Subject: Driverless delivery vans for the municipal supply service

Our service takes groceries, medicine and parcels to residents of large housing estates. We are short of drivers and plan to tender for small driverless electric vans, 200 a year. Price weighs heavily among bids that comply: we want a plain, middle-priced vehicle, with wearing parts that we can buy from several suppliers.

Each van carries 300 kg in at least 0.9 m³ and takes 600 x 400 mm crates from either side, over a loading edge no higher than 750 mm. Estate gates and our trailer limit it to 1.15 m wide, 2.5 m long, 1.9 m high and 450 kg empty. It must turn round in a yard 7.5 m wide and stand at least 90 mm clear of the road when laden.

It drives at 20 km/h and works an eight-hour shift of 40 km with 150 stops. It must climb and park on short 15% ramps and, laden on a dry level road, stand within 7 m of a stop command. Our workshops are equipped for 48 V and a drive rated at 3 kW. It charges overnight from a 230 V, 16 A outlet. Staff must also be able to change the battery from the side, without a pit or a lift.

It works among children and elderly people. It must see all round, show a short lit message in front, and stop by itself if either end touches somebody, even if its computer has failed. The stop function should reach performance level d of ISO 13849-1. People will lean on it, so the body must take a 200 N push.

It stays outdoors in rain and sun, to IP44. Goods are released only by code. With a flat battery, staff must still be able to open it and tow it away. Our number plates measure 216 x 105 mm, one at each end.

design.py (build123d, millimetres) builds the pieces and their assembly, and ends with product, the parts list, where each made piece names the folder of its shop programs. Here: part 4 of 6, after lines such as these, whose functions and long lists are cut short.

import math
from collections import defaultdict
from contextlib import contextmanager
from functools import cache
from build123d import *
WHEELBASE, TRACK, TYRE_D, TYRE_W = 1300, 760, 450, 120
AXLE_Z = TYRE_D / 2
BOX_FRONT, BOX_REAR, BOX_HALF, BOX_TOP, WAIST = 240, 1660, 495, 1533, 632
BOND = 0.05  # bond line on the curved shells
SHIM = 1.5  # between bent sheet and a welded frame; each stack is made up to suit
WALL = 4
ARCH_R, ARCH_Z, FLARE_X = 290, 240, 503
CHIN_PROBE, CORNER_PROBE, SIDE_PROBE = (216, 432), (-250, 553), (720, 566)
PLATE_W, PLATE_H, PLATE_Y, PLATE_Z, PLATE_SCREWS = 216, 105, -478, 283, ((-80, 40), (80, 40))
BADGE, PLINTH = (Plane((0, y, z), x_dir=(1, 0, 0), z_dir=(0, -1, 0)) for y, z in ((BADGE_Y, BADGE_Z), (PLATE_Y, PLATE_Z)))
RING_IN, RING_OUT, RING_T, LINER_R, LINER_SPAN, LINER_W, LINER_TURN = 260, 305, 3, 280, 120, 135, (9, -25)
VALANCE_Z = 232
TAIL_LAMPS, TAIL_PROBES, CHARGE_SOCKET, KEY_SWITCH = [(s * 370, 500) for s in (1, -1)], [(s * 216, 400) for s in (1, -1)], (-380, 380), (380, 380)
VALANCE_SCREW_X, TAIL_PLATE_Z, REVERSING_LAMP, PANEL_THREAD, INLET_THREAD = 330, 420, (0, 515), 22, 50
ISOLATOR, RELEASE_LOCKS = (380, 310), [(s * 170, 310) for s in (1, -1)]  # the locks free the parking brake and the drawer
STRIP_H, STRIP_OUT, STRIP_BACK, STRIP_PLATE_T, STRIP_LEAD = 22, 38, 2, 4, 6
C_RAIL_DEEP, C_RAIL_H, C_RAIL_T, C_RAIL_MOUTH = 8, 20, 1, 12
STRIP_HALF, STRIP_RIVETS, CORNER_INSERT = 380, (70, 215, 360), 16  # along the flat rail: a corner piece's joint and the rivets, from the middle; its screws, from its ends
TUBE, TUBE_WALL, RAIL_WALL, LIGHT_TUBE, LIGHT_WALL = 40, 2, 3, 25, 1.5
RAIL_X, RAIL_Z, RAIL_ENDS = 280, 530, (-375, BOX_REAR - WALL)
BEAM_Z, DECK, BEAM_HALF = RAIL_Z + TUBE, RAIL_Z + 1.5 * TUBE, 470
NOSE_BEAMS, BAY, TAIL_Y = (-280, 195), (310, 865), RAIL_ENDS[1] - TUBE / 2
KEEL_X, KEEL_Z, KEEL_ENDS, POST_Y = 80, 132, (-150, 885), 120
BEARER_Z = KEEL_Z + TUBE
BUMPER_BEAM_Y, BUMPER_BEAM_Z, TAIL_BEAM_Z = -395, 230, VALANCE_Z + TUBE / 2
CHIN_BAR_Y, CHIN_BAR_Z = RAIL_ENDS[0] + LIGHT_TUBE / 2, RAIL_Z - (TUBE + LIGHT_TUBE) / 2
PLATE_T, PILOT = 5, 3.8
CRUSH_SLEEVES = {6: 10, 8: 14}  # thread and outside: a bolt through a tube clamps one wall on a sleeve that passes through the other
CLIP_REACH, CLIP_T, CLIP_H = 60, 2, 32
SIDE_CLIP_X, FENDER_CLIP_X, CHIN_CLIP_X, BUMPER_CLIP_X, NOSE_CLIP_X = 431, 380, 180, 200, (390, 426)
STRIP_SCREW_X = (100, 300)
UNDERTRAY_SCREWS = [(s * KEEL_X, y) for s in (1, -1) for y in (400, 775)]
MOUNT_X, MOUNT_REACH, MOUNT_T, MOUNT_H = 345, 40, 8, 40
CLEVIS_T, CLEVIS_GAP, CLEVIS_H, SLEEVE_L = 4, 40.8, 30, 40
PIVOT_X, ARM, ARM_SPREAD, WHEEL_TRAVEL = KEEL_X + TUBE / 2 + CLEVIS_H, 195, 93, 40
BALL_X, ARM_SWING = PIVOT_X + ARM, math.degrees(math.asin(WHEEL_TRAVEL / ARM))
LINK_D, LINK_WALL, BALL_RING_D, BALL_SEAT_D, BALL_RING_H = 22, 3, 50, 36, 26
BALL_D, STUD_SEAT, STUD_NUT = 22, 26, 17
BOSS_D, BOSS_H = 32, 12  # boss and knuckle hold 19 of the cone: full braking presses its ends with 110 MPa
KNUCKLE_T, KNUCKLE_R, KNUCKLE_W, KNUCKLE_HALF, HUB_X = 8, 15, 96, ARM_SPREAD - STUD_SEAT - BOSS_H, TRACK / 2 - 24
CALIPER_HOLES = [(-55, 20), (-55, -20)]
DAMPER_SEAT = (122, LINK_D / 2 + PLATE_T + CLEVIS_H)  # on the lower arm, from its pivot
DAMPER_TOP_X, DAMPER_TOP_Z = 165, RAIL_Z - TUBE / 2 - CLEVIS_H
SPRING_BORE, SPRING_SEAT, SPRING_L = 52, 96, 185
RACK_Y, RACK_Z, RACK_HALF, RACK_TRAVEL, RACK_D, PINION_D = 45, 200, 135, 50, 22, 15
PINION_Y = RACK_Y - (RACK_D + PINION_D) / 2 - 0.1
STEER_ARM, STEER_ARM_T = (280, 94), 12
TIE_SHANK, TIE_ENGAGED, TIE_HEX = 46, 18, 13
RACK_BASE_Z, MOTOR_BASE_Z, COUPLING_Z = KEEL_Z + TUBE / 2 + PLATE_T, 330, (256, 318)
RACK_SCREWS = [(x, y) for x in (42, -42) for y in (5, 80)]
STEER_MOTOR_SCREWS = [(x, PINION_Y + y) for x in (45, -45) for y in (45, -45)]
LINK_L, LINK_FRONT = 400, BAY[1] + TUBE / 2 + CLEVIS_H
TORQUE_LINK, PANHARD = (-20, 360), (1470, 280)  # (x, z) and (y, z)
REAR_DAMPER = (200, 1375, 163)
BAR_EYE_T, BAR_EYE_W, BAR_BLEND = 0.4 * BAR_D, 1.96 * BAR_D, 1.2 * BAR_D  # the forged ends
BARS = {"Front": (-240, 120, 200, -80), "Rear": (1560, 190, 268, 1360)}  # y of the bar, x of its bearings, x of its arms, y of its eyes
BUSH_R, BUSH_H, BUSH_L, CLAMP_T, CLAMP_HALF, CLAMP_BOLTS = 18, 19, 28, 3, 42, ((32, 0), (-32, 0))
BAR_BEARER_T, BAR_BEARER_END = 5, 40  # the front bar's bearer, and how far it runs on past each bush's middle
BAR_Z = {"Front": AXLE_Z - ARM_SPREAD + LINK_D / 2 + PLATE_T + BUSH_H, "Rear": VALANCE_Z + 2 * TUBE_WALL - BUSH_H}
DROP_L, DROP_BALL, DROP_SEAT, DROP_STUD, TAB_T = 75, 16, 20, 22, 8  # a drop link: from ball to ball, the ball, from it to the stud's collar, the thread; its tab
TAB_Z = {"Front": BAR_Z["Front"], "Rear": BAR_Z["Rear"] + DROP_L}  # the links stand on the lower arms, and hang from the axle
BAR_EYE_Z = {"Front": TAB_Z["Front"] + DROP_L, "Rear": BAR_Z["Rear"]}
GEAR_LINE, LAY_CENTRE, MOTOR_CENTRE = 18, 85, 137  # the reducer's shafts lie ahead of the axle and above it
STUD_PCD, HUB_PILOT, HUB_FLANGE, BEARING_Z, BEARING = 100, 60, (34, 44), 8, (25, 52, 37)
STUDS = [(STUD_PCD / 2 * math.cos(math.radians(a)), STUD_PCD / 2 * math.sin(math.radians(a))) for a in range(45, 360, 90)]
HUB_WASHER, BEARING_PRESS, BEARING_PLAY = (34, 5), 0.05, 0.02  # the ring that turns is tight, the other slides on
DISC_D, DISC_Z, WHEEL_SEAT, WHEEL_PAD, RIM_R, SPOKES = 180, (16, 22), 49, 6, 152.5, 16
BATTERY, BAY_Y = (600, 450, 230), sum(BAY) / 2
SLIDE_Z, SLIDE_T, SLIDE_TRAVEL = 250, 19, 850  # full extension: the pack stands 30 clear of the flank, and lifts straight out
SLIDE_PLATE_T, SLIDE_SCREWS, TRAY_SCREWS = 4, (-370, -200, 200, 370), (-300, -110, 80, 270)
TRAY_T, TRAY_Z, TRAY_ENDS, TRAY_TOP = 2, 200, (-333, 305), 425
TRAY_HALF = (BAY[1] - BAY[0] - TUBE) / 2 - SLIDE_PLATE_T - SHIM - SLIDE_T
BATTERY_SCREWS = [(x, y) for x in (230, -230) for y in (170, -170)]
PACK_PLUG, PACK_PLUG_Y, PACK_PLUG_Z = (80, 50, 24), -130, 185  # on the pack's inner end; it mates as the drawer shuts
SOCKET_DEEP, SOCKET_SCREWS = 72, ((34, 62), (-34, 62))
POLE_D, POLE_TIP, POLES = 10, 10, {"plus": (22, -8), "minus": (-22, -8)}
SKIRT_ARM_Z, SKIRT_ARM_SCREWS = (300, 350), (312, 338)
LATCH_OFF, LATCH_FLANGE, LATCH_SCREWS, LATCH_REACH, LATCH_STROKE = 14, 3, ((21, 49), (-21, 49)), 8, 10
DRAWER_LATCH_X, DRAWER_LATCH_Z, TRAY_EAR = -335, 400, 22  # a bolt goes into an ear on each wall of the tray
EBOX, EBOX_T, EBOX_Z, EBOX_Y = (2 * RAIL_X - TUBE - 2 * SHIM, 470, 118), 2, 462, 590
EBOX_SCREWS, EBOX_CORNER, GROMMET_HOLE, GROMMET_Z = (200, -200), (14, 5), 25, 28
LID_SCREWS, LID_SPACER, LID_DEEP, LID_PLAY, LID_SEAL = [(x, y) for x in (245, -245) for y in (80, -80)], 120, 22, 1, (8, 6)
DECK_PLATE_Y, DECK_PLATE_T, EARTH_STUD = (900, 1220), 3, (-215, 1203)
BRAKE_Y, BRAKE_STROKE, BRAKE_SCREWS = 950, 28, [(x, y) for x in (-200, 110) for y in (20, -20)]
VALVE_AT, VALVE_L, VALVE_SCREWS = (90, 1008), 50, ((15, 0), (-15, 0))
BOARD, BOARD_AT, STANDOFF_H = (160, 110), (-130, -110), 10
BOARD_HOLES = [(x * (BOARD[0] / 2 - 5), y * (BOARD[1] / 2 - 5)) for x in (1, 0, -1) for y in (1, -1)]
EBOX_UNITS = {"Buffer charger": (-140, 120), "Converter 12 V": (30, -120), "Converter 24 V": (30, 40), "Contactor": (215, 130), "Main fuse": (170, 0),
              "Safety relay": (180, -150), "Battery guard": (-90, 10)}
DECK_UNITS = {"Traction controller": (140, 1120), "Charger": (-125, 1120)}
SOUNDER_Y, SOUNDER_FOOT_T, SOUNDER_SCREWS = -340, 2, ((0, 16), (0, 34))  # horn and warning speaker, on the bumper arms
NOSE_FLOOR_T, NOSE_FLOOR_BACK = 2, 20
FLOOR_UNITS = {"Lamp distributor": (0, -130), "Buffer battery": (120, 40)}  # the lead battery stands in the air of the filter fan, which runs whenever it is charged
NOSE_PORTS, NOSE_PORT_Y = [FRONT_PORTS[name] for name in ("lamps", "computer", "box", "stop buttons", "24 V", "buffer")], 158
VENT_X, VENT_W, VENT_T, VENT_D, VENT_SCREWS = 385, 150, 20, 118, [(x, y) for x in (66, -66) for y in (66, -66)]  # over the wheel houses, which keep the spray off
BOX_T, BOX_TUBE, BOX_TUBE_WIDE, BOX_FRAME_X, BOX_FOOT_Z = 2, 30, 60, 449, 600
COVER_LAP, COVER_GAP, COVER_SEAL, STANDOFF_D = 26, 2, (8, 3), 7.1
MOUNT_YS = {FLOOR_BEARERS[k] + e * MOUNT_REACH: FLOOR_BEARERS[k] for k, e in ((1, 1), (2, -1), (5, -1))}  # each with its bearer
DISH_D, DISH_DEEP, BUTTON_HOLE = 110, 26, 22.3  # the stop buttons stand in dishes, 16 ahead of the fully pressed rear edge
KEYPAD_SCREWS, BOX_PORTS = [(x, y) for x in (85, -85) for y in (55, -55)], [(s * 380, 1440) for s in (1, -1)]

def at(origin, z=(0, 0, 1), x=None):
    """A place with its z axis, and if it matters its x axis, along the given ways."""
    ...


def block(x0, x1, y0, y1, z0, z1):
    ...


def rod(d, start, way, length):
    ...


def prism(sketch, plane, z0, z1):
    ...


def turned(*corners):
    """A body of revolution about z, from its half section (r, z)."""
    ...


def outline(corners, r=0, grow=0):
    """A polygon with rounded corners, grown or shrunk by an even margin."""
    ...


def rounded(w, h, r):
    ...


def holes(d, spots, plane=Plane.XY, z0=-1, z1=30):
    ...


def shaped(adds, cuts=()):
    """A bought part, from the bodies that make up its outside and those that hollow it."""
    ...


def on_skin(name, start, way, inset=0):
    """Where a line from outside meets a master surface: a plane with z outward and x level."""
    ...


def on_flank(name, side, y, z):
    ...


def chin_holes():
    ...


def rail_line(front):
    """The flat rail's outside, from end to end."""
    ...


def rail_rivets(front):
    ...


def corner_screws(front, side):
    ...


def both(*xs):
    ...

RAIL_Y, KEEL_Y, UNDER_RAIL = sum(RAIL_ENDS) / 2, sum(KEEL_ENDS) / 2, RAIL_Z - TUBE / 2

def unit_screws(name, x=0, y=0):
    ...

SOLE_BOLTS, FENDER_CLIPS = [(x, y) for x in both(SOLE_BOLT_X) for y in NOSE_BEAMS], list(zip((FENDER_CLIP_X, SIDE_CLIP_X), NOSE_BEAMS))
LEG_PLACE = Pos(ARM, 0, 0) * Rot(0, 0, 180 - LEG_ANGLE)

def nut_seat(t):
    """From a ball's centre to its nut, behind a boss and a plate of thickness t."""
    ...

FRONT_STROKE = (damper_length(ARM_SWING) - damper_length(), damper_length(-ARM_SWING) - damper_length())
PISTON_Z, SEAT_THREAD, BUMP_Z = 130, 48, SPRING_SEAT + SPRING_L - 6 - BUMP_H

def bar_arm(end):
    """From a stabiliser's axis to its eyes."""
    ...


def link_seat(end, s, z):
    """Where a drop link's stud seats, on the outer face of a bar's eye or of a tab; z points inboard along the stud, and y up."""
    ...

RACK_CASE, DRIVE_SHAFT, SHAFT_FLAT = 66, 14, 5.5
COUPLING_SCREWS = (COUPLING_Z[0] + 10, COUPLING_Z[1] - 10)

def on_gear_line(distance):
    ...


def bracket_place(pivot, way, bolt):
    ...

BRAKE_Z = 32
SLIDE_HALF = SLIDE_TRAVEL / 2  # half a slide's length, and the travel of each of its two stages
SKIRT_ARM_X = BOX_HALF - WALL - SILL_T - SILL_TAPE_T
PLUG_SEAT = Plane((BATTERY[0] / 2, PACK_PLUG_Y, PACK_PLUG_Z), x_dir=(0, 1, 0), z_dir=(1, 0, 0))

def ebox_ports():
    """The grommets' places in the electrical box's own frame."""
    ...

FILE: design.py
def make_keypad():
    return shaped([prism(rounded(200, 140, 10), Plane.XY, 0, 16), rod(26, (0, 0, 0), (0, 0, -1), 14)], [prism(rounded(160, 100, 3), Plane.XY, 15, 17), *holes(4, KEYPAD_SCREWS, z0=0, z1=9)])


def make_button_dish():
    """Its rim is bonded and sealed on the wall's outside; the mushroom stands 11 out of it, for the palm"""
    r, hole, t = DISH_D / 2, BUTTON_HOLE / 2, BOX_T
    return shaped([turned((hole, -DISH_DEEP), (hole, -DISH_DEEP - t), (r - 14, -DISH_DEEP - t), (r, 0), (r + 11, 0), (r + 11, t), (r - 1, t), (r - 15, -DISH_DEEP))])


def make_stop_button():
    return shaped([turned((0, -13), (11, -13), (11, 0), (14.75, 0), (14.75, 11), (9, 11), (9, 20), (20, 20), (20, 30), (17, 36), (10, 39), (0, 39))])


def make_stop_button_contacts():
    """With the ring nut that clamps the button to its dish."""
    return shaped([rod(29, (0, 0, -BOX_T), (0, 0, -1), 12), block(-15, 15, -15, 15, -19, -14), block(-10, 10, -19, 19, -47, -19)], [rod(22, (0, 0, 0), (0, 0, -1), 13.5)])


# ======================================================================== standard parts
ACROSS_FLATS = {4: 7, 5: 8, 6: 10, 8: 13, 10: 16, 12: 18, 16: 24, 22: 27, 50: 60}
HEX_KEY = {3: 2.5, 4: 3, 5: 4, 6: 5, 8: 6, 10: 8}


def hexagon(af, z0, z1):
    return prism(outline([(af / math.sqrt(3) * math.cos(k * math.pi / 3), af / math.sqrt(3) * math.sin(k * math.pi / 3)) for k in range(6)]), Plane.XY, z0, z1)


def shank(d, length):
    return turned((0, -length), (d / 2 - 0.4, -length), (d / 2, 0.4 - length), (d / 2, 0), (0, 0))


def make_hex_bolt(d, length):
    return shaped([shank(d, length), hexagon(ACROSS_FLATS[d], 0, {6: 4, 8: 5.3, 10: 6.4}[d])])


def make_cap_screw(d, length):
    return shaped([shank(d, length), rod({4: 7, 5: 8.5, 6: 10, 8: 13, 10: 16}[d], (0, 0, 0), (0, 0, 1), d)], [hexagon(HEX_KEY[d], 0.45 * d, d)])


def make_button_screw(d, length):
    r, h = {3: 5.7, 4: 7.6, 5: 9.5, 6: 10.5}[d] / 2, 0.55 * d
    return shaped([shank(d, length), turned((0, 0), (r, 0), (r, 0.15 * h), (0.8 * r, 0.65 * h), (0.45 * r, h), (0, h))], [hexagon({3: 2, 4: 2.5, 5: 3, 6: 4}[d], 0.35 * h, h)])


def make_tapping_screw(d, length):
    r, h = 0.95 * d, 0.83 * d
    return shaped([turned((0, -length), (0.1 * d, -length), (d / 2, 0.8 * d - length), (d / 2, 0), (r, 0), (r, 0.58 * h), (0.67 * r, h), (0, h))],
                  [block(-0.45 * d, 0.45 * d, -0.1 * d, 0.1 * d, 0.5 * h, h), block(-0.1 * d, 0.1 * d, -0.45 * d, 0.45 * d, 0.5 * h, h)])


def make_set_screw(d, length):
    return shaped([shank(d, length)], [hexagon(d / 2, -2.3, 0)])


def make_nut(d, height, insert=0):
    af = ACROSS_FLATS[d]
    collar = [turned((0, height), (0.47 * af, height), (0.4 * af, height + insert), (0, height + insert))] if insert else []
    return shaped([hexagon(af, 0, height), *collar], [rod(d, (0, 0, 0), (0, 0, 1), height + insert)])


def make_crush_sleeve(d):
    return shaped([turned((d / 2 + 0.2, 0), (CRUSH_SLEEVES[d] / 2, 0), (CRUSH_SLEEVES[d] / 2, TUBE), (d / 2 + 0.2, TUBE))])


def make_washer(bore, d, t):
    return shaped([turned((bore / 2, 0), (d / 2, 0), (d / 2, t), (bore / 2, t))])


def make_blind_rivet(grip):
    """With a closed end, 4.8 across, drawn as it is set."""
    return shaped([turned((0, 1.6), (3, 1.3), (4.8, 0.6), (4.8, 0), (2.4, 0), (2.4, -grip), (3.2, -grip), (3.5, -grip - 1.9), (2.6, -grip - 4.8), (0, -grip - 4.8))])


def make_panel_nut():
    return make_nut(PANEL_THREAD, 6)


def make_inlet_nut():
    return make_nut(INLET_THREAD, 8)


def make_clinch_nut():
    return shaped([turned((3, -0.9), (4.35, -0.9), (4.35, 0), (5.5, 0), (5.5, 4), (3, 4))])

def make_standoff(d, length):
    r = {3: 4.2, 4: STANDOFF_D}[d] / 2
    return shaped([turned((d / 2, 0), (r, 0), (r, length), (d / 2, length))])


# ======================================================================== how it goes together
# Screws that go into tapped metal get medium thread locker; tapping screws and nylon-insert nuts lock themselves.
UP, DOWN, FRONT, REAR, LEFT, RIGHT = Vector(0, 0, 1), Vector(0, 0, -1), Vector(0, -1, 0), Vector(0, 1, 0), Vector(1, 0, 0), Vector(-1, 0, 0)
SIDES, HERE, FLIP = {1: "left", -1: "right"}, Location(), Rot(180, 0, 0)
places, bodies = defaultdict(list), defaultdict(list, frame=[])
joins, joints, loops, couples, stops, followers, springs, bends, order = [], [], [], [], [], [], [], [], []
benches = [order]


def xyz(vector):
    return [round(v, 4) for v in Vector(vector)]


def handed(vector, side):
    return Vector(side * vector.X, vector.Y, vector.Z)


def axis(place, reach=1):
    return Plane(place).z_dir * reach


def copy(kind, place=HERE, body="frame", **joined):
    """A copy at its place; keywords name the copies that it is welded, glued or pressed to."""
    places[kind].append(place)
    name = f"{kind}-{len(places[kind])}"
    bodies[body].append(name)
    joins.extend([name, other, how] for how, others in joined.items() for other in ([others] if isinstance(others, str) else others))
    return name


def put(names, *path):
    """One step of the order; the path leads from the place outward."""
    way = {"from": xyz(path[0].normalized()), "travel": round(path[0].length)} if len(path) == 1 else {"path": [xyz(move) for move in path]} if path else {}
    benches[-1].append({"put": list(names), **way})
    return names


def fit(kind, place=HERE, *path, body="frame", **joined):
    return put([copy(kind, place, body, **joined)], *path)[0]


def drive_in(kind, seats, body="frame", reach=30, *then):
    """Screws or nuts that go on side by side, each along its z."""
    return put([copy(kind, seat, body) for seat in seats], axis(seats[0], reach), *then)


def rivet(kind, seats, sheet, body="frame"):
    """Blind rivets, upset behind the last sheet."""
    put([copy(kind, seat, body, stake=sheet) for seat in seats], axis(seats[0], 30))


def spots(place, points, z=0, flip=False):
    return [place * Pos(x, y, z) * (FLIP if flip else HERE) for x, y in points]


@contextmanager
def group(name, *path):
    """What is put together on the bench, and then goes in as one."""
    benches.append([])
    yield
    order.append({"group": name, "steps": benches.pop()})
    put([f"@{name}"], *path)


def joint(name, kind, on, moves, place, way, limits=None, **more):
    joints.append({"name": name, "type": kind, "on": on, "moves": moves, "at": xyz(place), "axis": xyz(way), **({"range": limits} if limits else {}), **more})


def across(y, z, x=0):
    return Pos(x, y, z)


def lengthwise(x, y, z, top=UP):
    return at((x, y, z), top, REAR)


def upright(x, y, z0, z1, top=REAR):
    return at((x, y, (z0 + z1) / 2), top, UP)


def drawer_latch(inward):
    """Where a drawer bolt leaves its latch."""
    return Vector(DRAWER_LATCH_X, BAY_Y, DRAWER_LATCH_Z) - inward * (TRAY_HALF + LATCH_REACH)


def weld_frame():
    """MIG fillets all round, with each pair of brackets on one jig pin and spacers between their cheeks; the frame is powder coated as one."""
    rail = {1: fit("Side rail", lengthwise(RAIL_X, RAIL_Y, RAIL_Z))}
    cross = {y: fit("Cross tube", across(y, RAIL_Z), RIGHT * 100, weld=rail[1]) for y in (-POST_Y, POST_Y, REAR_DAMPER[1])}
    rail[-1] = fit("Side rail", lengthwise(-RAIL_X, RAIL_Y, RAIL_Z, DOWN), RIGHT * 100, weld=cross.values())
    beams = zip(("Front nose beam", "Rear nose beam", "Deck beam", "Deck beam", "Tail beam"), (*NOSE_BEAMS, *BAY, TAIL_Y))
    beam = {y: fit(kind, across(y, BEAM_Z), UP * 100, weld=rail.values()) for kind, y in beams}
    chin_bar = fit("Chin bar", across(CHIN_BAR_Y, CHIN_BAR_Z), DOWN * 100, weld=rail.values())
    deck = fit("Equipment plate", Pos(0, 0, UNDER_RAIL - DECK_PLATE_T), DOWN * 100, weld=rail.values())
    post, bay_post, tail_post, keel, arm = {}, {}, {}, {}, {}
    for s in SIDES:
        for y in MOUNT_YS:
            fit("Mount plate", at((s * MOUNT_X, y, RAIL_Z + TUBE / 2), UP, LEFT * s), UP * 100, weld=rail[s])
        tube = fit("Damper tube", lengthwise(s * DAMPER_TOP_X, 0, RAIL_Z), UP * 100, weld=[cross[-POST_Y], cross[POST_Y]])
        bracket((s * DAMPER_TOP_X, 0, DAMPER_TOP_Z), DOWN, REAR, tube)
        bracket((s * REAR_DAMPER[0], REAR_DAMPER[1], DAMPER_TOP_Z), DOWN, LEFT, cross[REAR_DAMPER[1]])
        for y in both(POST_Y):
            post[s, y] = fit("Front post", upright(s * KEEL_X, y, KEEL_Z + TUBE / 2, UNDER_RAIL), DOWN * 100, weld=cross[y])
            bracket((s * PIVOT_X, y, AXLE_Z + ARM_SPREAD), LEFT * s, REAR, post[s, y])
        for y, inward in zip(BAY, (REAR, FRONT)):
            bay_post[s, y] = fit("Bay post" if s > 0 else "Latch post", upright(s * RAIL_X, y, BEARER_Z + TUBE / 2, UNDER_RAIL, inward), DOWN * 100, weld=rail[s])
        tail_post[s] = fit("Tail post", upright(s * RAIL_X, TAIL_Y, TAIL_BEAM_Z + TUBE / 2, UNDER_RAIL), DOWN * 100, weld=rail[s])
    tail_beam = fit("Rear bumper beam", across(TAIL_Y, TAIL_BEAM_Z), DOWN * 100, weld=tail_post.values())
    for x in both(BARS["Rear"][1]):
        fit("Bar bracket", lengthwise(x, BARS["Rear"][0], BAR_Z["Rear"] + BUSH_H), FRONT * 100, weld=tail_beam)
    fit("Socket bar", lengthwise(RAIL_X + (TUBE + LIGHT_TUBE) / 2, BAY_Y, TRAY_Z + TRAY_T + PACK_PLUG_Z + SOCKET_SCREWS[0][1], LEFT), LEFT * 100, weld=[bay_post[1, y] for y in BAY])
    bracket((RAIL_X, *PANHARD), DOWN, REAR, fit("Panhard post", upright(RAIL_X, PANHARD[0], PANHARD[1] + CLEVIS_H, UNDER_RAIL), DOWN * 100, weld=rail[1]))
    bracket((TORQUE_LINK[0], LINK_FRONT, TORQUE_LINK[1]), REAR, LEFT, fit("Cross tube", across(BAY[1], TORQUE_LINK[1]), REAR * 100, weld=[bay_post[s, BAY[1]] for s in SIDES]))
    bearer = [fit("Bay bearer", across(y, BEARER_Z), DOWN * 100, weld=[bay_post[s, y] for s in SIDES]) for y in BAY]
    for y, inward in zip(BAY, (REAR, FRONT)):
        fit("Slide plate", at(Vector(0, y, SLIDE_Z) + inward * (TUBE / 2), inward, LEFT), inward * 100, weld=[bay_post[s, y] for s in SIDES])
        fit("Latch shelf", at(drawer_latch(inward) + DOWN * (LATCH_OFF + PLATE_T), UP, UP.cross(inward)), RIGHT * 100, weld=bay_post[-1, y])
    fit("Steering motor plate", Pos(0, 0, MOTOR_BASE_Z - PLATE_T), DOWN * 250, weld=post.values())
    for s in SIDES:
        keel[s] = fit("Keel tube", lengthwise(s * KEEL_X, KEEL_Y, KEEL_Z, DOWN), DOWN * 100, weld=[*bearer, post[s, POST_Y], post[s, -POST_Y]])
        for y in both(POST_Y):
            bracket((s * PIVOT_X, y, AXLE_Z - ARM_SPREAD), LEFT * s, REAR, keel[s])
        bracket((s * RAIL_X, LINK_FRONT, BEARER_Z), REAR, LEFT, bearer[1])
        arm[s] = fit("Bumper arm", lengthwise(s * KEEL_X, (BUMPER_BEAM_Y - POST_Y) / 2, BUMPER_BEAM_Z), FRONT * 100, weld=post[s, -POST_Y])
    fit("Bar bearer", across(BARS["Front"][0], BAR_Z["Front"] + BUSH_H), DOWN * 100, weld=arm.values())
    fit("Rack plate", Pos(0, 0, RACK_BASE_Z - PLATE_T), UP * 20, LEFT * 300, weld=keel.values())
    fit("Front bumper beam", across(BUMPER_BEAM_Y, BUMPER_BEAM_Z), FRONT * 100, weld=arm.values())
    fit("Earth stud", Pos(*EARTH_STUD, UNDER_RAIL - DECK_PLATE_T), DOWN * 30, press=deck)


def bracket(pivot, way, bolt, on, body="frame"):
    return fit("Pivot bracket", bracket_place(pivot, way, bolt), Vector(way) * 60, body=body, weld=on)


def press_bush(kind, eye, place, outer_body, inner_body):
    inner = {"Rubber bush": "Rubber bush sleeve", "Spherical bush": "Spherical bush ball"}[kind]
    put([copy(kind, place, outer_body, press=eye), copy(inner, place, inner_body)], axis(place, 50))


def pivot_bolt(pivot, way, body="frame"):
    """Bolt and nut draw the bracket's cheeks on to the bush's sleeve."""
    cheek = Vector(way) * (CLEVIS_GAP / 2 + CLEVIS_T)
    drive_in("Bolt M10x65", [at(Vector(pivot) + cheek, way)], body, 70)
    drive_in("Lock nut M10", [at(Vector(pivot) - cheek, -Vector(way))], body, 20)


def shims(seats, *path):
    put([copy("Shim", seat) for seat in seats], *path)


def tie_balls(s):
    return Vector(s * RACK_HALF, RACK_Y, RACK_Z), Vector(s * STEER_ARM[0], STEER_ARM[1], RACK_Z)


def steering_gear():
    unit = [copy("Steering gear housing"), copy("Steering rack", body="rack"), copy("Steering pinion", body="pinion")]
    for s, side in SIDES.items():
        inner, outer = tie_balls(s)
        stud, gaiter = copy("Axial ball stud", at(inner, outer - inner), f"{side} tie rod"), copy("Rack gaiter", at(inner, LEFT * s, REAR))
        springs.append({"copy": gaiter, "from": ["frame", [s * RACK_CASE, RACK_Y, RACK_Z]], "to": [f"{side} tie rod", xyz(inner)]})  # a bellows, which stretches from end to end
        unit += [stud, gaiter]
    put(unit, LEFT * 600)
    drive_in("Bolt M8x16", spots(HERE, RACK_SCREWS, RACK_BASE_Z - PLATE_T, True))
    fit("Universal joint", HERE, UP * 120, body="pinion")
    put([copy("Steering motor"), copy("Steering motor shaft", body="pinion")], UP * 45, FRONT * 600)
    drive_in("Cap screw M8x25", spots(HERE, STEER_MOTOR_SCREWS, MOTOR_BASE_Z + 8))
    drive_in("Lock nut M8", spots(HERE, STEER_MOTOR_SCREWS, MOTOR_BASE_Z - PLATE_T, True))
    drive_in("Set screw M5x8", [at((SHAFT_FLAT + 8, PINION_Y, z), LEFT) for z in COUPLING_SCREWS], "pinion")
    joint("steering", "slide", "frame", "rack", (0, RACK_Y, RACK_Z), LEFT, [-RACK_TRAVEL, RACK_TRAVEL])
    joint("steering pinion", "hinge", "frame", "pinion", (0, PINION_Y, RACK_Z), UP)
    couples.append({"follows": "steering pinion", "drive": "steering", "ratio": round(-360 / (math.pi * PINION_D), 3), "between": ["Steering pinion-1", "Steering rack-1"], "unit": True})
    stops.extend({"joint": "steering", "at": end, "between": ["Steering rack-1", "Steering gear housing-1"]} for end in both(RACK_TRAVEL))


def wishbone(s, lower, knuckle, *path):
    """Returns the ball joint's centre."""
    body, z = f"{SIDES[s]} {'lower' if lower else 'upper'} arm", AXLE_Z + (-ARM_SPREAD if lower else ARM_SPREAD)
    frame, ball = at((s * PIVOT_X, 0, z), UP, LEFT * s), at((s * BALL_X, 0, z), UP if lower else DOWN)
    with group(body, *path):
        ring = fit("Ball joint ring", frame * Pos(ARM, 0, 0), body=body)
        legs = [fit("Wishbone leg", leg, Plane(leg).x_dir * 50, body=body, weld=ring) for leg in (frame * LEG_PLACE, frame * FLIP * LEG_PLACE)]
        seats = [frame * turn * at((0, POST_Y, 0), REAR) for turn in (HERE, FLIP)]
        eyes = [fit("Pivot eye", seat, LEFT * -s * 50, body=body, weld=leg) for seat, leg in zip(seats, legs)]
        if lower:
            pad = fit("Damper plate", at((s * PIVOT_X, 0, z + LINK_D / 2 + (s < 0) * PLATE_T), UP * s, LEFT * s), UP * 50, body=body, weld=legs)
            bracket((frame * Pos(DAMPER_SEAT[0], 0, DAMPER_SEAT[1])).position, UP, REAR, pad, body)
            fit("Link tab", link_seat("Front", s, TAB_Z["Front"]), UP * 50, body=body, weld=pad)
        for eye, seat in zip(eyes, seats):
            press_bush("Rubber bush", eye, seat, body, "frame")
        put([copy("Ball joint housing", ball, body, press=ring), copy("Ball stud", ball, knuckle)], axis(ball, -100))
    for y in both(POST_Y):
        pivot_bolt((s * PIVOT_X, y, z), REAR * (y / POST_Y))
    joint(body, "hinge", "frame", body, (s * PIVOT_X, 0, z), FRONT * s, [round(-ARM_SWING, 2), round(ARM_SWING, 2)])
    return ball.position


def coil_over(name, end, foot, top, bolt, way_in, on, stroke):
    """Damper, spring and collar; the bolts lie along the given way."""
    foot, top, tube, rod_body = Vector(foot), Vector(top), f"{name} damper", f"{name} damper rod"
    frame, bush = bracket_place(foot, (top - foot).normalized(), bolt), "Rubber bush" if end == "Front" else "Spherical bush"
    seat = frame * Pos(0, 0, SPRING_SEAT)
    with group(f"{name} coil-over", *way_in):
        *parts, rubber = put([copy(f"{end} damper body", frame, tube), copy(f"{end} damper rod", frame, rod_body), copy(f"{end} bump rubber", frame * Pos(0, 0, BUMP_Z), rod_body)])
        bends.append([rubber, parts[0]])
        spring = fit(f"{end} spring", seat, axis(frame, -320))
        fit("Spring collar", seat, axis(frame, -130), body=tube)
        press_bush(bush, parts[0], at(foot, bolt), tube, on)
        press_bush(bush, parts[1], at(top, bolt), rod_body, "frame")
    pivot_bolt(foot, bolt, on)
    pivot_bolt(top, bolt)
    if end == "Front":
        joint(f"{name} damper foot", "hinge", on, tube, foot, bolt, [-14, 14])
        loops.append({"between": [rod_body, "frame"], "at": xyz(top), "axis": xyz(bolt)})
    else:
        joint(f"{name} damper foot", "ball", on, tube, foot, bolt, {**BUSH_SWING, "turn": [-2, 2]})  # the parallel links keep the damper upright within 1 degree
        loops.append({"type": "ball", "between": [rod_body, "frame"], "at": xyz(top), "axis": xyz(bolt)})
    joint(f"{name} damper", "slide", tube, rod_body, foot, axis(frame), [round(v, 2) for v in stroke])
    stops.extend({"joint": f"{name} damper", "at": round(v, 2), "between": parts} for v in stroke)
    springs.append({"copy": spring, "from": [tube, xyz(seat.position)], "to": [rod_body, xyz(seat.position + axis(frame, SPRING_L))]})


BUSH_SWING = {"tilt": [-6, 6], "lean": [-6, 6], "turn": [-10, 10]}
LINK_SWING = math.ceil(math.degrees(math.asin(WHEEL_TRAVEL / LINK_L)))


def brake_and_wheel(hub, wheel, carrier, caliper):
    fit("Brake disc", hub, axis(hub, 100), body=wheel)
    fit(caliper, hub, FRONT * 80, body=carrier)
    drive_in("Bolt M8x20", spots(hub, CALIPER_HOLES, -KNUCKLE_T, True), carrier)
    rim, _ = put([copy("Rim", hub, wheel), copy("Tyre", hub, wheel)], axis(hub, 200))
    drive_in("Wheel nut", spots(hub, STUDS, WHEEL_SEAT + WHEEL_PAD), wheel)
    fit("Wheel trim", hub, axis(hub, 50), body=wheel, snap=rim)


def tie_rod(s, knuckle):
    tie, (inner, outer) = f"{SIDES[s]} tie rod", tie_balls(s)
    way = (outer - inner).normalized()
    with group(tie, way * 30):
        fit("Tie rod", at((inner + outer) / 2, way), body=tie, glue=bodies[tie][0])  # thread locker in the axial stud, which turns with the rod when the toe is set
        for ball, toward in ((inner, way), (outer, -way)):
            fit("Thin nut M12", at(ball + toward * TIE_SHANK, toward), toward * -30, body=tie)
        put([copy("Tie rod end", at(outer, UP, -way), tie), copy("Tie rod stud", at(outer, UP, -way), knuckle)], way * 30)
    joint(tie, "ball", "rack", tie, inner, UP, {"tilt": [-16, 16], "lean": [-16, 16], "turn": [-15, 15]})
    loops.append({"type": "ball", "between": [tie, knuckle], "at": xyz(outer), "axis": xyz(UP)})
    return outer


def front_corner(s):
    side, out = SIDES[s], LEFT * s
    knuckle, wheel, hub = f"{side} knuckle", f"{side} front wheel", at((s * HUB_X, 0, AXLE_Z), out, REAR)
    lower = wishbone(s, True, knuckle, out * 300)
    foot = (s * (PIVOT_X + DAMPER_SEAT[0]), 0, AXLE_Z - ARM_SPREAD + DAMPER_SEAT[1])
    coil_over(f"{side} front", "Front", foot, (s * DAMPER_TOP_X, 0, DAMPER_TOP_Z), FRONT, [out * 40, FRONT * 250, out * 200], f"{side} lower arm", FRONT_STROKE)
    tie = tie_rod(s, knuckle)
    with group(knuckle, UP * 45, out * 200):
        web = fit("Knuckle", hub, body=knuckle)
        fit("Stub axle", hub, out * 50, body=knuckle, weld=web)
        arm = fit("Steering arm" if s > 0 else "Right steering arm", Pos(s * BALL_X, 0, RACK_Z + STUD_SEAT + BOSS_H), REAR * 60, body=knuckle, weld=web)
        for ball, way, on in ((lower, UP, web), (lower + UP * 2 * ARM_SPREAD, DOWN, web), (tie, UP, arm)):
            fit("Stud boss", at(ball + way * STUD_SEAT, way), way * -30, body=knuckle, weld=on)
    drive_in("Lock nut M12", [at(tie + UP * nut_seat(STEER_ARM_T))], knuckle, 20, REAR * 100)
    drive_in("Lock nut M12", [at(lower + UP * nut_seat(KNUCKLE_T))], knuckle, 20, FRONT * 200)
    upper = wishbone(s, False, knuckle, UP * 40, out * 300)
    drive_in("Lock nut M12", [at(upper + DOWN * nut_seat(KNUCKLE_T), DOWN)], knuckle, 20, FRONT * 200)
    joint(f"{side} kingpin", "ball", f"{side} lower arm", knuckle, lower, UP, {"tilt": [-13, 13], "lean": [-13, 13], "turn": [-33, 33]})
    loops.append({"type": "ball", "between": [f"{side} upper arm", knuckle], "at": xyz(upper), "axis": xyz(UP)})

    with group(f"{side} hub", out * 100):
        shell = fit("Front hub", hub, body=wheel)
        seat = hub * Pos(0, 0, BEARING_Z)
        put([copy("Hub bearing outer ring", seat, wheel, press=shell), copy("Hub bearing inner ring", seat, knuckle)], out * -60)
        fit("Circlip", seat * Pos(0, 0, -2), out * -20, body=wheel)
        put([copy("Wheel stud", spot, wheel, press=shell) for spot in spots(hub, STUDS, HUB_FLANGE[0], True)], out * -50)
    drive_in("Hub washer", [seat * Pos(0, 0, BEARING[2])], knuckle)
    drive_in("Lock nut M16", [seat * Pos(0, 0, BEARING[2] + HUB_WASHER[1])], knuckle)
    brake_and_wheel(hub, wheel, knuckle, "Caliper")
    joint(wheel, "hinge", knuckle, wheel, hub.position, LEFT)


DROP_SWING = {"tilt": [-20, 20], "lean": [-20, 20], "turn": [-20, 20]}


def stabiliser_bar(end, kind, carriers, swing, *path):
    """It turns in two bushes on the frame and twists between them; a ball-jointed link ties each eye to its wheel's carrier."""
    (y, x, _, _), z, name = BARS[end], BAR_Z[end], f"{end.lower()} bar"
    seats, eyes = [at((u, y, z + BUSH_H), DOWN, REAR) for u in both(x)], {1: name, -1: f"{name}'s right eye"}
    with group(kind.lower(), *path):
        bar = fit(kind, at((0, y, z), LEFT.cross(bar_arm(end)), LEFT), body=name)
        collars = [copy("Bar collar", at((s * (x - BUSH_L / 2), y, z), RIGHT * s), name, clamp=bar) for s in SIDES]
        bushes = [copy("Bar bush", seat) for seat in seats]
        benches[-1].extend({"put": rings, "along": bar} for rings in (collars, bushes))
    for bush, seat in zip(bushes, seats):
        fit("Bar clamp", seat, axis(seat, 45), clamp=bush)
        drive_in("Bolt M8x20", spots(seat, CLAMP_BOLTS, CLAMP_T))
        drive_in("Lock nut M8", spots(seat, CLAMP_BOLTS, -BAR_BEARER_T if end == "Front" else -CLEVIS_T, True), reach=20)
    joint(name, "hinge", "frame", name, (0, y, z), LEFT, [-swing, swing])
    joint(f"{name} twist", "hinge", name, eyes[-1], (0, y, z), LEFT, [-2 * swing, 2 * swing], flexes=bar)
    for (s, side), carrier in zip(SIDES.items(), carriers):
        body, ends = f"{side} {end.lower()} drop link", [(link_seat(end, s, TAB_Z[end]), carrier, TAB_T), (link_seat(end, s, BAR_EYE_Z[end]), eyes[s], BAR_EYE_T)]
        balls = [seat * Pos(0, 0, -DROP_SEAT) for seat, _, _ in ends]
        middle = link_seat(end, s, (TAB_Z[end] + BAR_EYE_Z[end]) / 2) * Pos(0, 0, -DROP_SEAT)
        put([copy("Drop link", middle, body), *(copy("Drop link stud", ball, on) for ball, (_, on, _) in zip(balls, ends))], LEFT * s * 35, *path)
        for seat, on, t in ends:
            drive_in("Lock nut M10", [seat * Pos(0, 0, t)], on, 20, *path)
        joint(body, "ball", carrier, body, balls[0].position, LEFT, DROP_SWING)
        loops.append({"type": "ball", "between": [body, eyes[s]], "at": xyz(balls[1].position), "axis": xyz(LEFT)})


def front_axle():
    for s in SIDES:
        front_corner(s)
    stabiliser_bar("Front", "Front stabiliser bar", [f"{side} lower arm" for side in SIDES.values()], 8, FRONT * 90, DOWN * 300)


def link(body, start, way, bolt, *path):
    """One of the four links between frame and axle; returns its far pivot."""
    frame = at(start, bolt, way)
    with group(body, *path):
        tube = fit("Link tube", frame, body=body)
        seats = [frame, frame * Pos(LINK_L, 0, 0)]
        eyes = [fit("Pivot eye", seat, way * out, body=body, weld=tube) for seat, out in zip(seats, (-50, 50))]
        for eye, seat, other in zip(eyes, seats, ("frame", "axle")):
            press_bush("Spherical bush", eye, seat, body, other)
    pivot_bolt(start, bolt)
    joint(body, "ball", "frame", body, start, bolt, {**BUSH_SWING, "turn": [-LINK_SWING, LINK_SWING]})
    return seats[1].position


def rear_axle():
    frame, wheels = Pos(0, WHEELBASE, AXLE_Z), {s: f"{side} rear wheel" for s, side in SIDES.items()}
    trailing = {s: link(f"{side} trailing link", (s * RAIL_X, LINK_FRONT, BEARER_Z), REAR, LEFT * s, DOWN * 100) for s, side in SIDES.items()}
    put([copy("Axle housing", frame, "axle"), copy("Left half shaft", frame, wheels[1]), copy("Right half shaft", frame, wheels[-1]), copy("Lay gear", frame, "lay gear"),
         copy("Traction motor stator", frame, "axle"), copy("Traction motor rotor", frame, "traction rotor"), copy("Parking brake", frame, "axle")], REAR * 66, DOWN * 400)
    for s, side in SIDES.items():
        pivot_bolt(trailing[s], LEFT * s, "axle")
    joint("axle", "ball", "left trailing link", "axle", trailing[1], LEFT, BUSH_SWING)
    loops.append({"type": "ball", "between": ["right trailing link", "axle"], "at": xyz(trailing[-1]), "axis": xyz(LEFT)})
    stabiliser_bar("Rear", "Stabiliser bar", ["axle", "axle"], 12, DOWN * 300)
    for s, side in SIDES.items():
        x, y, z = REAR_DAMPER
        coil_over(f"{side} rear", "Rear", (s * x, y, z), (s * x, y, DAMPER_TOP_Z), LEFT * s, [REAR * 60, DOWN * 500], "axle", (-WHEEL_TRAVEL, WHEEL_TRAVEL))
    for body, start, way, bolt, path in (("torque link", (TORQUE_LINK[0], LINK_FRONT, TORQUE_LINK[1]), REAR, RIGHT, UP * 60), ("lateral rod", (RAIL_X, *PANHARD), RIGHT, REAR, LEFT * 480)):
        end = link(body, start, way, bolt, path)
        pivot_bolt(end, bolt, "axle")
        loops.append({"type": "ball", "between": [body, "axle"], "at": xyz(end), "axis": xyz(bolt)})
    for s in SIDES:
        hub = at((s * HUB_X, WHEELBASE, AXLE_Z), LEFT * s, REAR)
        brake_and_wheel(hub, wheels[s], "axle", "Rear caliper")
        joint(wheels[s], "hinge", "axle", wheels[s], hub.position, LEFT)
    couples.append({"follows": wheels[-1], "drive": wheels[1], "ratio": 1, "between": ["Right half shaft-1", "Left half shaft-1"], "unit": True})  # the differential lets the wheels differ in a bend
    for body, distance, drive, ratio, pair in (("lay gear", LAY_CENTRE, wheels[1], -4, ["Lay gear-1", "Left half shaft-1"]), ("traction rotor", MOTOR_CENTRE, "lay gear", -3, ["Traction motor rotor-1", "Lay gear-1"])):
        joint(body, "hinge", "axle", body, frame.position + Vector(0, *on_gear_line(distance)), LEFT)
        couples.append({"follows": body, "drive": drive, "ratio": ratio, "between": pair, "unit": True})


def sleeved_nuts(d, seats):
    drive_in(f"Crush sleeve M{d}", seats, reach=60)
    drive_in(f"Lock nut M{d}", [seat * Pos(0, 0, TUBE) for seat in seats], reach=20)


def units(table, frame, t):
    """Bought boxes on a sheet of thickness t, screwed on from below."""
    for name, centre in table.items():
        fit(name, frame * Pos(*centre, t), UP * 150)
        drive_in("Button screw M5x10", spots(frame, unit_screws(name, *centre), 0, True))


def electrics():
    deck, brake = Pos(0, 0, UNDER_RAIL - DECK_PLATE_T), Pos(0, BRAKE_Y, UNDER_RAIL)
    fit("Earth terminal", Pos(*EARTH_STUD, UNDER_RAIL), UP * 30)
    drive_in("Lock nut M6", [Pos(*EARTH_STUD, UNDER_RAIL + 0.8)])
    units(DECK_UNITS, deck, DECK_PLATE_T)
    put([copy("Brake actuator", brake), copy("Brake pushrod", brake, "brake pushrod"), copy("Master cylinder", brake), copy("Brake reservoir", brake)], UP * 150)
    drive_in("Button screw M6x12", spots(brake, BRAKE_SCREWS, -DECK_PLATE_T, True))
    fit("Proportioning valve", Pos(*VALVE_AT, UNDER_RAIL), UP * 150)
    drive_in("Button screw M5x10", spots(deck * Pos(*VALVE_AT), VALVE_SCREWS, 0, True))
    joint("brake", "slide", "frame", "brake pushrod", (0, BRAKE_Y, UNDER_RAIL + BRAKE_Z), LEFT, [0, BRAKE_STROKE])  # it drives the calipers' pistons through the hoses' fluid
    frame, (w, d, _) = Pos(0, EBOX_Y, EBOX_Z), EBOX
    with group("electrical box", UP * 200):
        box, board = fit("Electrical box", frame), frame * Pos(*BOARD_AT, STANDOFF_H)
        for k, (i, j) in enumerate(((-1, -1), (1, -1), (1, 1), (-1, 1))):
            corner = frame * Pos(i * (w / 2 - EBOX_T), j * (d / 2 - EBOX_T), EBOX_CORNER[1]) * Rot(0, 0, 90 * k)
            angle = fit("Corner angle", corner, Vector(-i, -j, 0) * 20, UP * 130, glue=box)
            benches[-1].append({"put": [copy("Corner sealant", corner, glue=[box, angle])], "in_place": "poured"})
        put([copy("Standoff M3x10", seat, press=box) for seat in spots(board, BOARD_HOLES, -STANDOFF_H)], DOWN * 20)
        fit("Controller board", board, UP * 150)
        drive_in("Button screw M3x6", spots(board, BOARD_HOLES, 1.6))
        units(EBOX_UNITS, frame, EBOX_T)
        for seat in spots(frame, LID_SCREWS):
            fit("Lid spacer", seat * Pos(0, 0, EBOX_T), UP * 130)
            drive_in("Button screw M5x10", [seat * FLIP])
    for s in SIDES:
        shims([at((s * w / 2, EBOX_Y + y, RAIL_Z), LEFT * s) for y in EBOX_SCREWS], DOWN * 100)
        drive_in("Cap screw M6x55", [at((s * (w / 2 - EBOX_T), EBOX_Y + y, RAIL_Z), LEFT * -s) for y in EBOX_SCREWS], "frame", 60, UP * 100)
        sleeved_nuts(6, [at((s * (w / 2 + SHIM + RAIL_WALL), EBOX_Y + y, RAIL_Z), LEFT * s) for y in EBOX_SCREWS])
    for port in ebox_ports():
        fit("Grommet", frame * port, axis(port, 10), snap=box)
    lid = frame * Pos(0, 0, LID_SPACER + 2 * EBOX_T)
    with group("electrical lid", UP * 60):
        stick_on("Lid seal", lid * FLIP * Pos(0, 0, EBOX_T), fit("Electrical lid", lid * FLIP))
    drive_in("Button screw M5x10", spots(lid, LID_SCREWS))


def latch(name, place, screw, *path):
    parts = put([copy("Latch", place), copy("Latch bolt", place, name)], *path)
    drive_in(screw, [place * at((LATCH_FLANGE - LATCH_OFF, y, z), LEFT) for y, z in LATCH_SCREWS], reach=80)
    joint(name, "slide", "frame", name, place.position, axis(place), [0, LATCH_STROKE])
    stops.extend({"joint": name, "at": end, "between": parts} for end in (0, LATCH_STROKE))
    return parts


def skirt(s, carrier, body):
    tape = fit("Sill tape", at((s * SKIRT_ARM_X, BAY_Y, 0), LEFT * s, REAR * s), LEFT * s * 50, body=body, glue=carrier)
    sill = fit(f"{SIDES[s].capitalize()} sill", HERE, LEFT * s * 50, body=body, glue=tape)
    fit("Skirt", at((s * (BOX_HALF - WALL / 2) - WALL / 2, 0, 0), LEFT, REAR), LEFT * s * 50, body=body, glue=sill)


def battery_bay():
    holder = fit("Skirt bracket", at((SKIRT_ARM_X, BAY_Y, 0), RIGHT, UP), LEFT * 300)
    for y, inward in zip(BAY, (REAR, FRONT)):
        seats = [at(Vector(RAIL_X, y, z) + inward * (TUBE / 2), inward) for z in SKIRT_ARM_SCREWS]
        shims(seats, RIGHT * 50)
        drive_in("Tapping screw 4.8x16", [seat * Pos(0, 0, SHIM + TRAY_T) for seat in seats])
    frame, slides = Pos(0, BAY_Y, TRAY_Z), {}
    seat = frame * Pos(0, 0, TRAY_T) * PLUG_SEAT.location
    put([copy("Battery socket", seat), *(copy("Socket pin", spot) for spot in spots(seat, POLES.values()))], LEFT * 80, UP * 300)
    drive_in("Tapping screw 4.8x16", spots(seat, SOCKET_SCREWS, LIGHT_TUBE + 6))
    skirt(1, holder, "frame")
    with group("battery drawer", RIGHT * 1000):
        tray = fit("Battery tray", frame, body="drawer")
        front = fit("Drawer front", at((-SKIRT_ARM_X, BAY_Y, 0), LEFT, UP), RIGHT * 100, body="drawer", weld=tray)
        for e, turn, runner in ((-1, HERE, "front runner"), (1, FLIP, "rear runner")):
            seat = Pos(0, BAY_Y + e * (TRAY_HALF + SLIDE_T), SLIDE_Z) * turn
            slides[e] = put([copy("Slide outer", seat), copy("Slide middle", seat, runner), copy("Slide inner", seat, "drawer")], REAR * e * 50)
            drive_in("Button screw M6x10", [at((x, BAY_Y + e * (TRAY_HALF - TRAY_T), SLIDE_Z), FRONT * e) for x in TRAY_SCREWS], "drawer")
        fit("Battery", frame * Pos(0, 0, TRAY_T), UP * 300, body="drawer")
        drive_in("Button screw M6x12", spots(frame, BATTERY_SCREWS, 0, True), "drawer")
    for e in (-1, 1):
        seats = [at((x, BAY_Y + e * (TRAY_HALF + SLIDE_T), SLIDE_Z), REAR * e) for x in SLIDE_SCREWS]
        shims(seats, DOWN * 200)
        # Each screw keeps all 3 mm of its shims: those that the gap doesn't take go under its head, so that it always ends 1.1 short of the middle member.
        shims([seat * Pos(0, 0, SHIM + SLIDE_PLATE_T) for seat in seats], REAR * e * 60, DOWN * 200)
        drive_in("Button screw M6x12", [seat * Pos(0, 0, 2 * SHIM + SLIDE_PLATE_T) for seat in seats], "frame", 60, DOWN * 200)
    catches = {"drawer bolt": REAR, "rear drawer bolt": FRONT}
    for name, inward in catches.items():
        place = at(drawer_latch(inward), -inward, UP)
        _, bolt = latch(name, place, "Cap screw M5x16", inward * -20, RIGHT * 80)
        drive_in("Lock nut M5", [place * at((-LATCH_OFF - PLATE_T, y, z), RIGHT) for y, z in LATCH_SCREWS])
    skirt(-1, front, "drawer")
    for name, on, moves, stage in (("front runner", "frame", "front runner", slides[-1][:2]), ("battery drawer", "front runner", "drawer", slides[-1][1:])):
        joint(name, "slide", on, moves, (0, BAY_Y, SLIDE_Z), RIGHT, [0, SLIDE_HALF], after=dict.fromkeys(catches, LATCH_STROKE), holds_by=[bolt, tray])
        stops.extend({"joint": name, "at": end, "between": stage} for end in (0, SLIDE_HALF))
    joint("rear runner", "slide", "frame", "rear runner", (0, BAY_Y, SLIDE_Z), RIGHT, [0, SLIDE_HALF])
    stops.extend({"joint": "rear runner", "at": end, "between": slides[1][:2]} for end in (0, SLIDE_HALF))
    followers.append({"joint": "rear runner", "between": slides[1][1:], "pushed": True})  # the drawer's rail takes it along
    fit("Undertray", Pos(0, BAY_Y, KEEL_Z - TUBE / 2 - 3), DOWN * 50)
    drive_in("Tapping screw 4.8x16", spots(HERE, UNDERTRAY_SCREWS, KEEL_Z - TUBE / 2 - 3, True))


def clip_place(name, spot, way):
    """A clip on its screw, turned and slid until its flange lies on the inside of a skin."""
    def inside(point):
        return on_skin(name, tuple(point + way * 150), tuple(-way), WALL)

    spot = Vector(spot)
    for _ in range(2):
        normal = inside(spot + UP * (CLIP_H / 2)).z_dir
        way = Vector(normal.X, normal.Y).normalized()
    reach = min((inside(corner).origin - corner).dot(way) for corner in (spot + UP.cross(way) * u + UP * z for u in (-20, 20) for z in (2 * CLIP_T, CLIP_H)))
    return at(spot + way * (reach - CLIP_REACH - BOND / 2), UP, way)


def bond_clips(panel, seats):
    for seat in seats:
        fit("Panel clip", seat, Plane(seat).x_dir * -30, glue=panel)


def clip_screws(points):
    drive_in("Tapping screw 4.8x16", [Pos(x, y, z + CLIP_T) for x, y, z in points], reach=20)


def resting(name, plane, half_w, half_h):
    """A flat foot on a curved skin stands on its highest point."""
    rim = [plane.from_local_coords((half_w * u, half_h * v, 40)) for u, v in ((0, 1), (0, -1), (1, 0), (-1, 0), (0.6, 1), (-0.6, 1), (0.6, -1), (-0.6, -1))]
    return plane.offset(max(0, *(plane.to_local_coords(on_skin(name, tuple(p), tuple(-plane.z_dir)).origin).Z for p in rim)) + 3 * BOND).location


def stick_on(kind, place, panel):
    return fit(kind, place, axis(place, 60), glue=panel)


def line_arch(s, end, y, turn, panel):
    def seat(depth, t):
        return at((s * (FLARE_X - (2 * WALL if end == "Front" else WALL) - depth - t / 2) - t / 2, y, ARCH_Z), LEFT, REAR) * Rot(0, 0, turn)

    ring = fit(f"{end} arch ring", seat(0, RING_T), LEFT * s * 30 if end == "Front" else LEFT * -s * 30, glue=panel)
    fit("Arch liner", seat(RING_T, LINER_W), LEFT * -s * 200, glue=ring)


def safety_edge(end, z, screws):
    front, middle = end == "Front", Pos(0, 0, z - STRIP_PLATE_T - STRIP_H / 2)
    with group(f"{end.lower()} safety edge", DOWN * 60):
        carrier = fit(f"{end} strip plate", Pos(0, 0, z - STRIP_PLATE_T))
        rail = fit(f"{end} strip rail", middle, DOWN * 30, weld=carrier)
        fit(f"{end} C rail", middle, DOWN * 30)
        for seat in rail_rivets(front):
            rivet("Rivet 4.8x10", [middle * seat.offset(C_RAIL_T).location], rail)
        edge = copy(f"{end} strip", middle)
        if front:  # it is drawn in round the bumper's bow
            benches[-1].append({"put": [edge], "turn": {"at": xyz(rail_line(front).edges().sort_by(SortBy.LENGTH)[-1].arc_center), "axis": xyz(UP), "angle": 35}, "from": xyz(DOWN), "travel": 30})
        else:
            put([edge], LEFT * (2 * STRIP_HALF + 40))
        for s in SIDES:  # the corners plug into the middle length, in series with it, and their joints are bonded watertight
            fit(f"{end} strip corner", middle * Rot(0, 90 - 90 * s, 0), DOWN * 30, glue=edge)
            for seat in corner_screws(front, s):
                drive_in("Button screw M5x10", [middle * seat.offset(-STRIP_PLATE_T).location * FLIP], reach=20)
    drive_in("Tapping screw 4.8x16", spots(HERE, screws, z - STRIP_PLATE_T, True))


def number_plate(place, screw):
    fit("Number plate", place, axis(place, 30))
    drive_in(screw, spots(place, PLATE_SCREWS, 2))

def nose_floor():
    """The fan's 100 m3 an hour carry the nose's 200 W away with a rise of 6 K."""
    deck = Pos(0, 0, DECK)
    with group("nose floor", UP * 100):
        floor = fit("Nose floor", deck)
        for x in NOSE_PORTS:
            fit("Grommet", deck * Pos(x, NOSE_PORT_Y, NOSE_FLOOR_T), UP * 10, snap=floor)
        for kind, x in zip(("Filter fan", "Outlet filter"), both(VENT_X)):
            fit(kind, deck * Pos(x, 0, NOSE_FLOOR_T), UP * 50)
            drive_in("Button screw M4x10", spots(deck * Pos(x, 0), VENT_SCREWS, 0, True))
        units(FLOOR_UNITS, deck, NOSE_FLOOR_T)


def sounders():
    for kind, x in zip(("Horn", "Warning speaker"), both(KEEL_X)):
        foot = Pos(x, SOUNDER_Y, BUMPER_BEAM_Z + TUBE / 2)
        fit(kind, foot, UP * 50)
        drive_in("Tapping screw 4.8x16", spots(foot, SOUNDER_SCREWS, SOUNDER_FOOT_T))


def lower_panels():
    points = [(x, BUMPER_BEAM_Y, BUMPER_BEAM_Z + TUBE / 2) for x in both(BUMPER_CLIP_X)]
    with group("bumper", FRONT * 250):
        bumper = fit("Bumper")
        bond_clips(bumper, [clip_place("bumper", p, FRONT) for p in points])
        stick_on("Plate plinth", PLINTH.location, bumper)
        number_plate(PLINTH.location, "Tapping screw 4.2x13")
    clip_screws(points)
    safety_edge("Front", BUMPER_BEAM_Z - TUBE / 2, [(x, BUMPER_BEAM_Y) for x in both(*STRIP_SCREW_X)])
    points = [(x, CHIN_BAR_Y, UNDER_RAIL) for x in both(CHIN_CLIP_X)]
    with group("chin", FRONT * 150):
        chin = fit("Chin")
        bond_clips(chin, [clip_place("band", p, FRONT) for p in points])
        stick_on("Badge", BADGE.location, stick_on("Badge tape", BADGE.location, chin))
        for plane, _ in chin_holes():
            stick_on("Probe", resting("band", plane, 30, 16), chin)
    clip_screws(points)
    back = at((0, BOX_REAR, 0), REAR, RIGHT)
    with group("valance", REAR * 100):
        valance = fit("Rear valance", at((0, BOX_REAR, 0), FRONT, LEFT))
        for x, z in TAIL_PROBES:
            stick_on("Probe", back * Pos(-x, z), valance)
        for kind, nut, points in (("Tail lamp", "Panel nut", TAIL_LAMPS), ("Charge socket", "Inlet nut", [CHARGE_SOCKET]), ("Key switch", "Panel nut", [KEY_SWITCH]),
                                  ("Isolator switch", "Panel nut", [ISOLATOR]), ("Release lock", "Panel nut", RELEASE_LOCKS), ("Reversing lamp", "Panel nut", [REVERSING_LAMP])):
            for x, z in points:
                fit(kind, back * Pos(-x, z), REAR * 60)
                drive_in(nut, spots(back, [(-x, z)], -WALL, True), reach=50)
        number_plate(back * Pos(0, TAIL_PLATE_Z), "Button screw M4x12")
        drive_in("Lock nut M4", spots(back * Pos(0, TAIL_PLATE_Z), PLATE_SCREWS, -WALL, True))
    drive_in("Tapping screw 4.8x16", spots(back, [(x, z) for x in both(VALANCE_SCREW_X) for z in (TAIL_BEAM_Z, BEAM_Z)]))
    safety_edge("Rear", VALANCE_Z, [(x, TAIL_Y) for x in both(STRIP_SCREW_X[0], SIDE_CLIP_X)])
    nose_floor()
    for s, side in SIDES.items():
        out, points = LEFT * s, [(s * x, y, DECK + NOSE_FLOOR_T) for x, y in FENDER_CLIPS]
        with group(f"{side} fender", out * 250):
            fender = fit(f"{side.capitalize()} fender")
            line_arch(s, "Front", 0, LINER_TURN[0], fender)
            bond_clips(fender, [clip_place("band", p, out) for p in points])
            stick_on("Probe", resting("band", on_flank("band", s, *CORNER_PROBE), 30, 16), fender)
        clip_screws(points)
        below, foot = [(s * SIDE_CLIP_X, y, DECK - TUBE - CLIP_T) for y in (*BAY, TAIL_Y)], Vector(s * SIDE_CLIP_X, TAIL_Y, TAIL_BEAM_Z + TUBE / 2)
        with group(f"{side} side panel", out * 200):
            panel = fit(f"{side.capitalize()} side panel")
            line_arch(s, "Rear", WHEELBASE, LINER_TURN[1], panel)
            bond_clips(panel, [at(p, UP, out) for p in (*below, foot)])
            stick_on("Probe", at((s * BOX_HALF, *SIDE_PROBE), out, REAR), panel)
        drive_in("Tapping screw 4.8x16", [at(p, DOWN) for p in below[:2]], reach=600)
        for seat in (at(below[2], DOWN), Pos(foot + UP * CLIP_T)):
            drive_in("Tapping screw 4.8x16", [seat], "frame", 20, FRONT * 40, DOWN * 600)
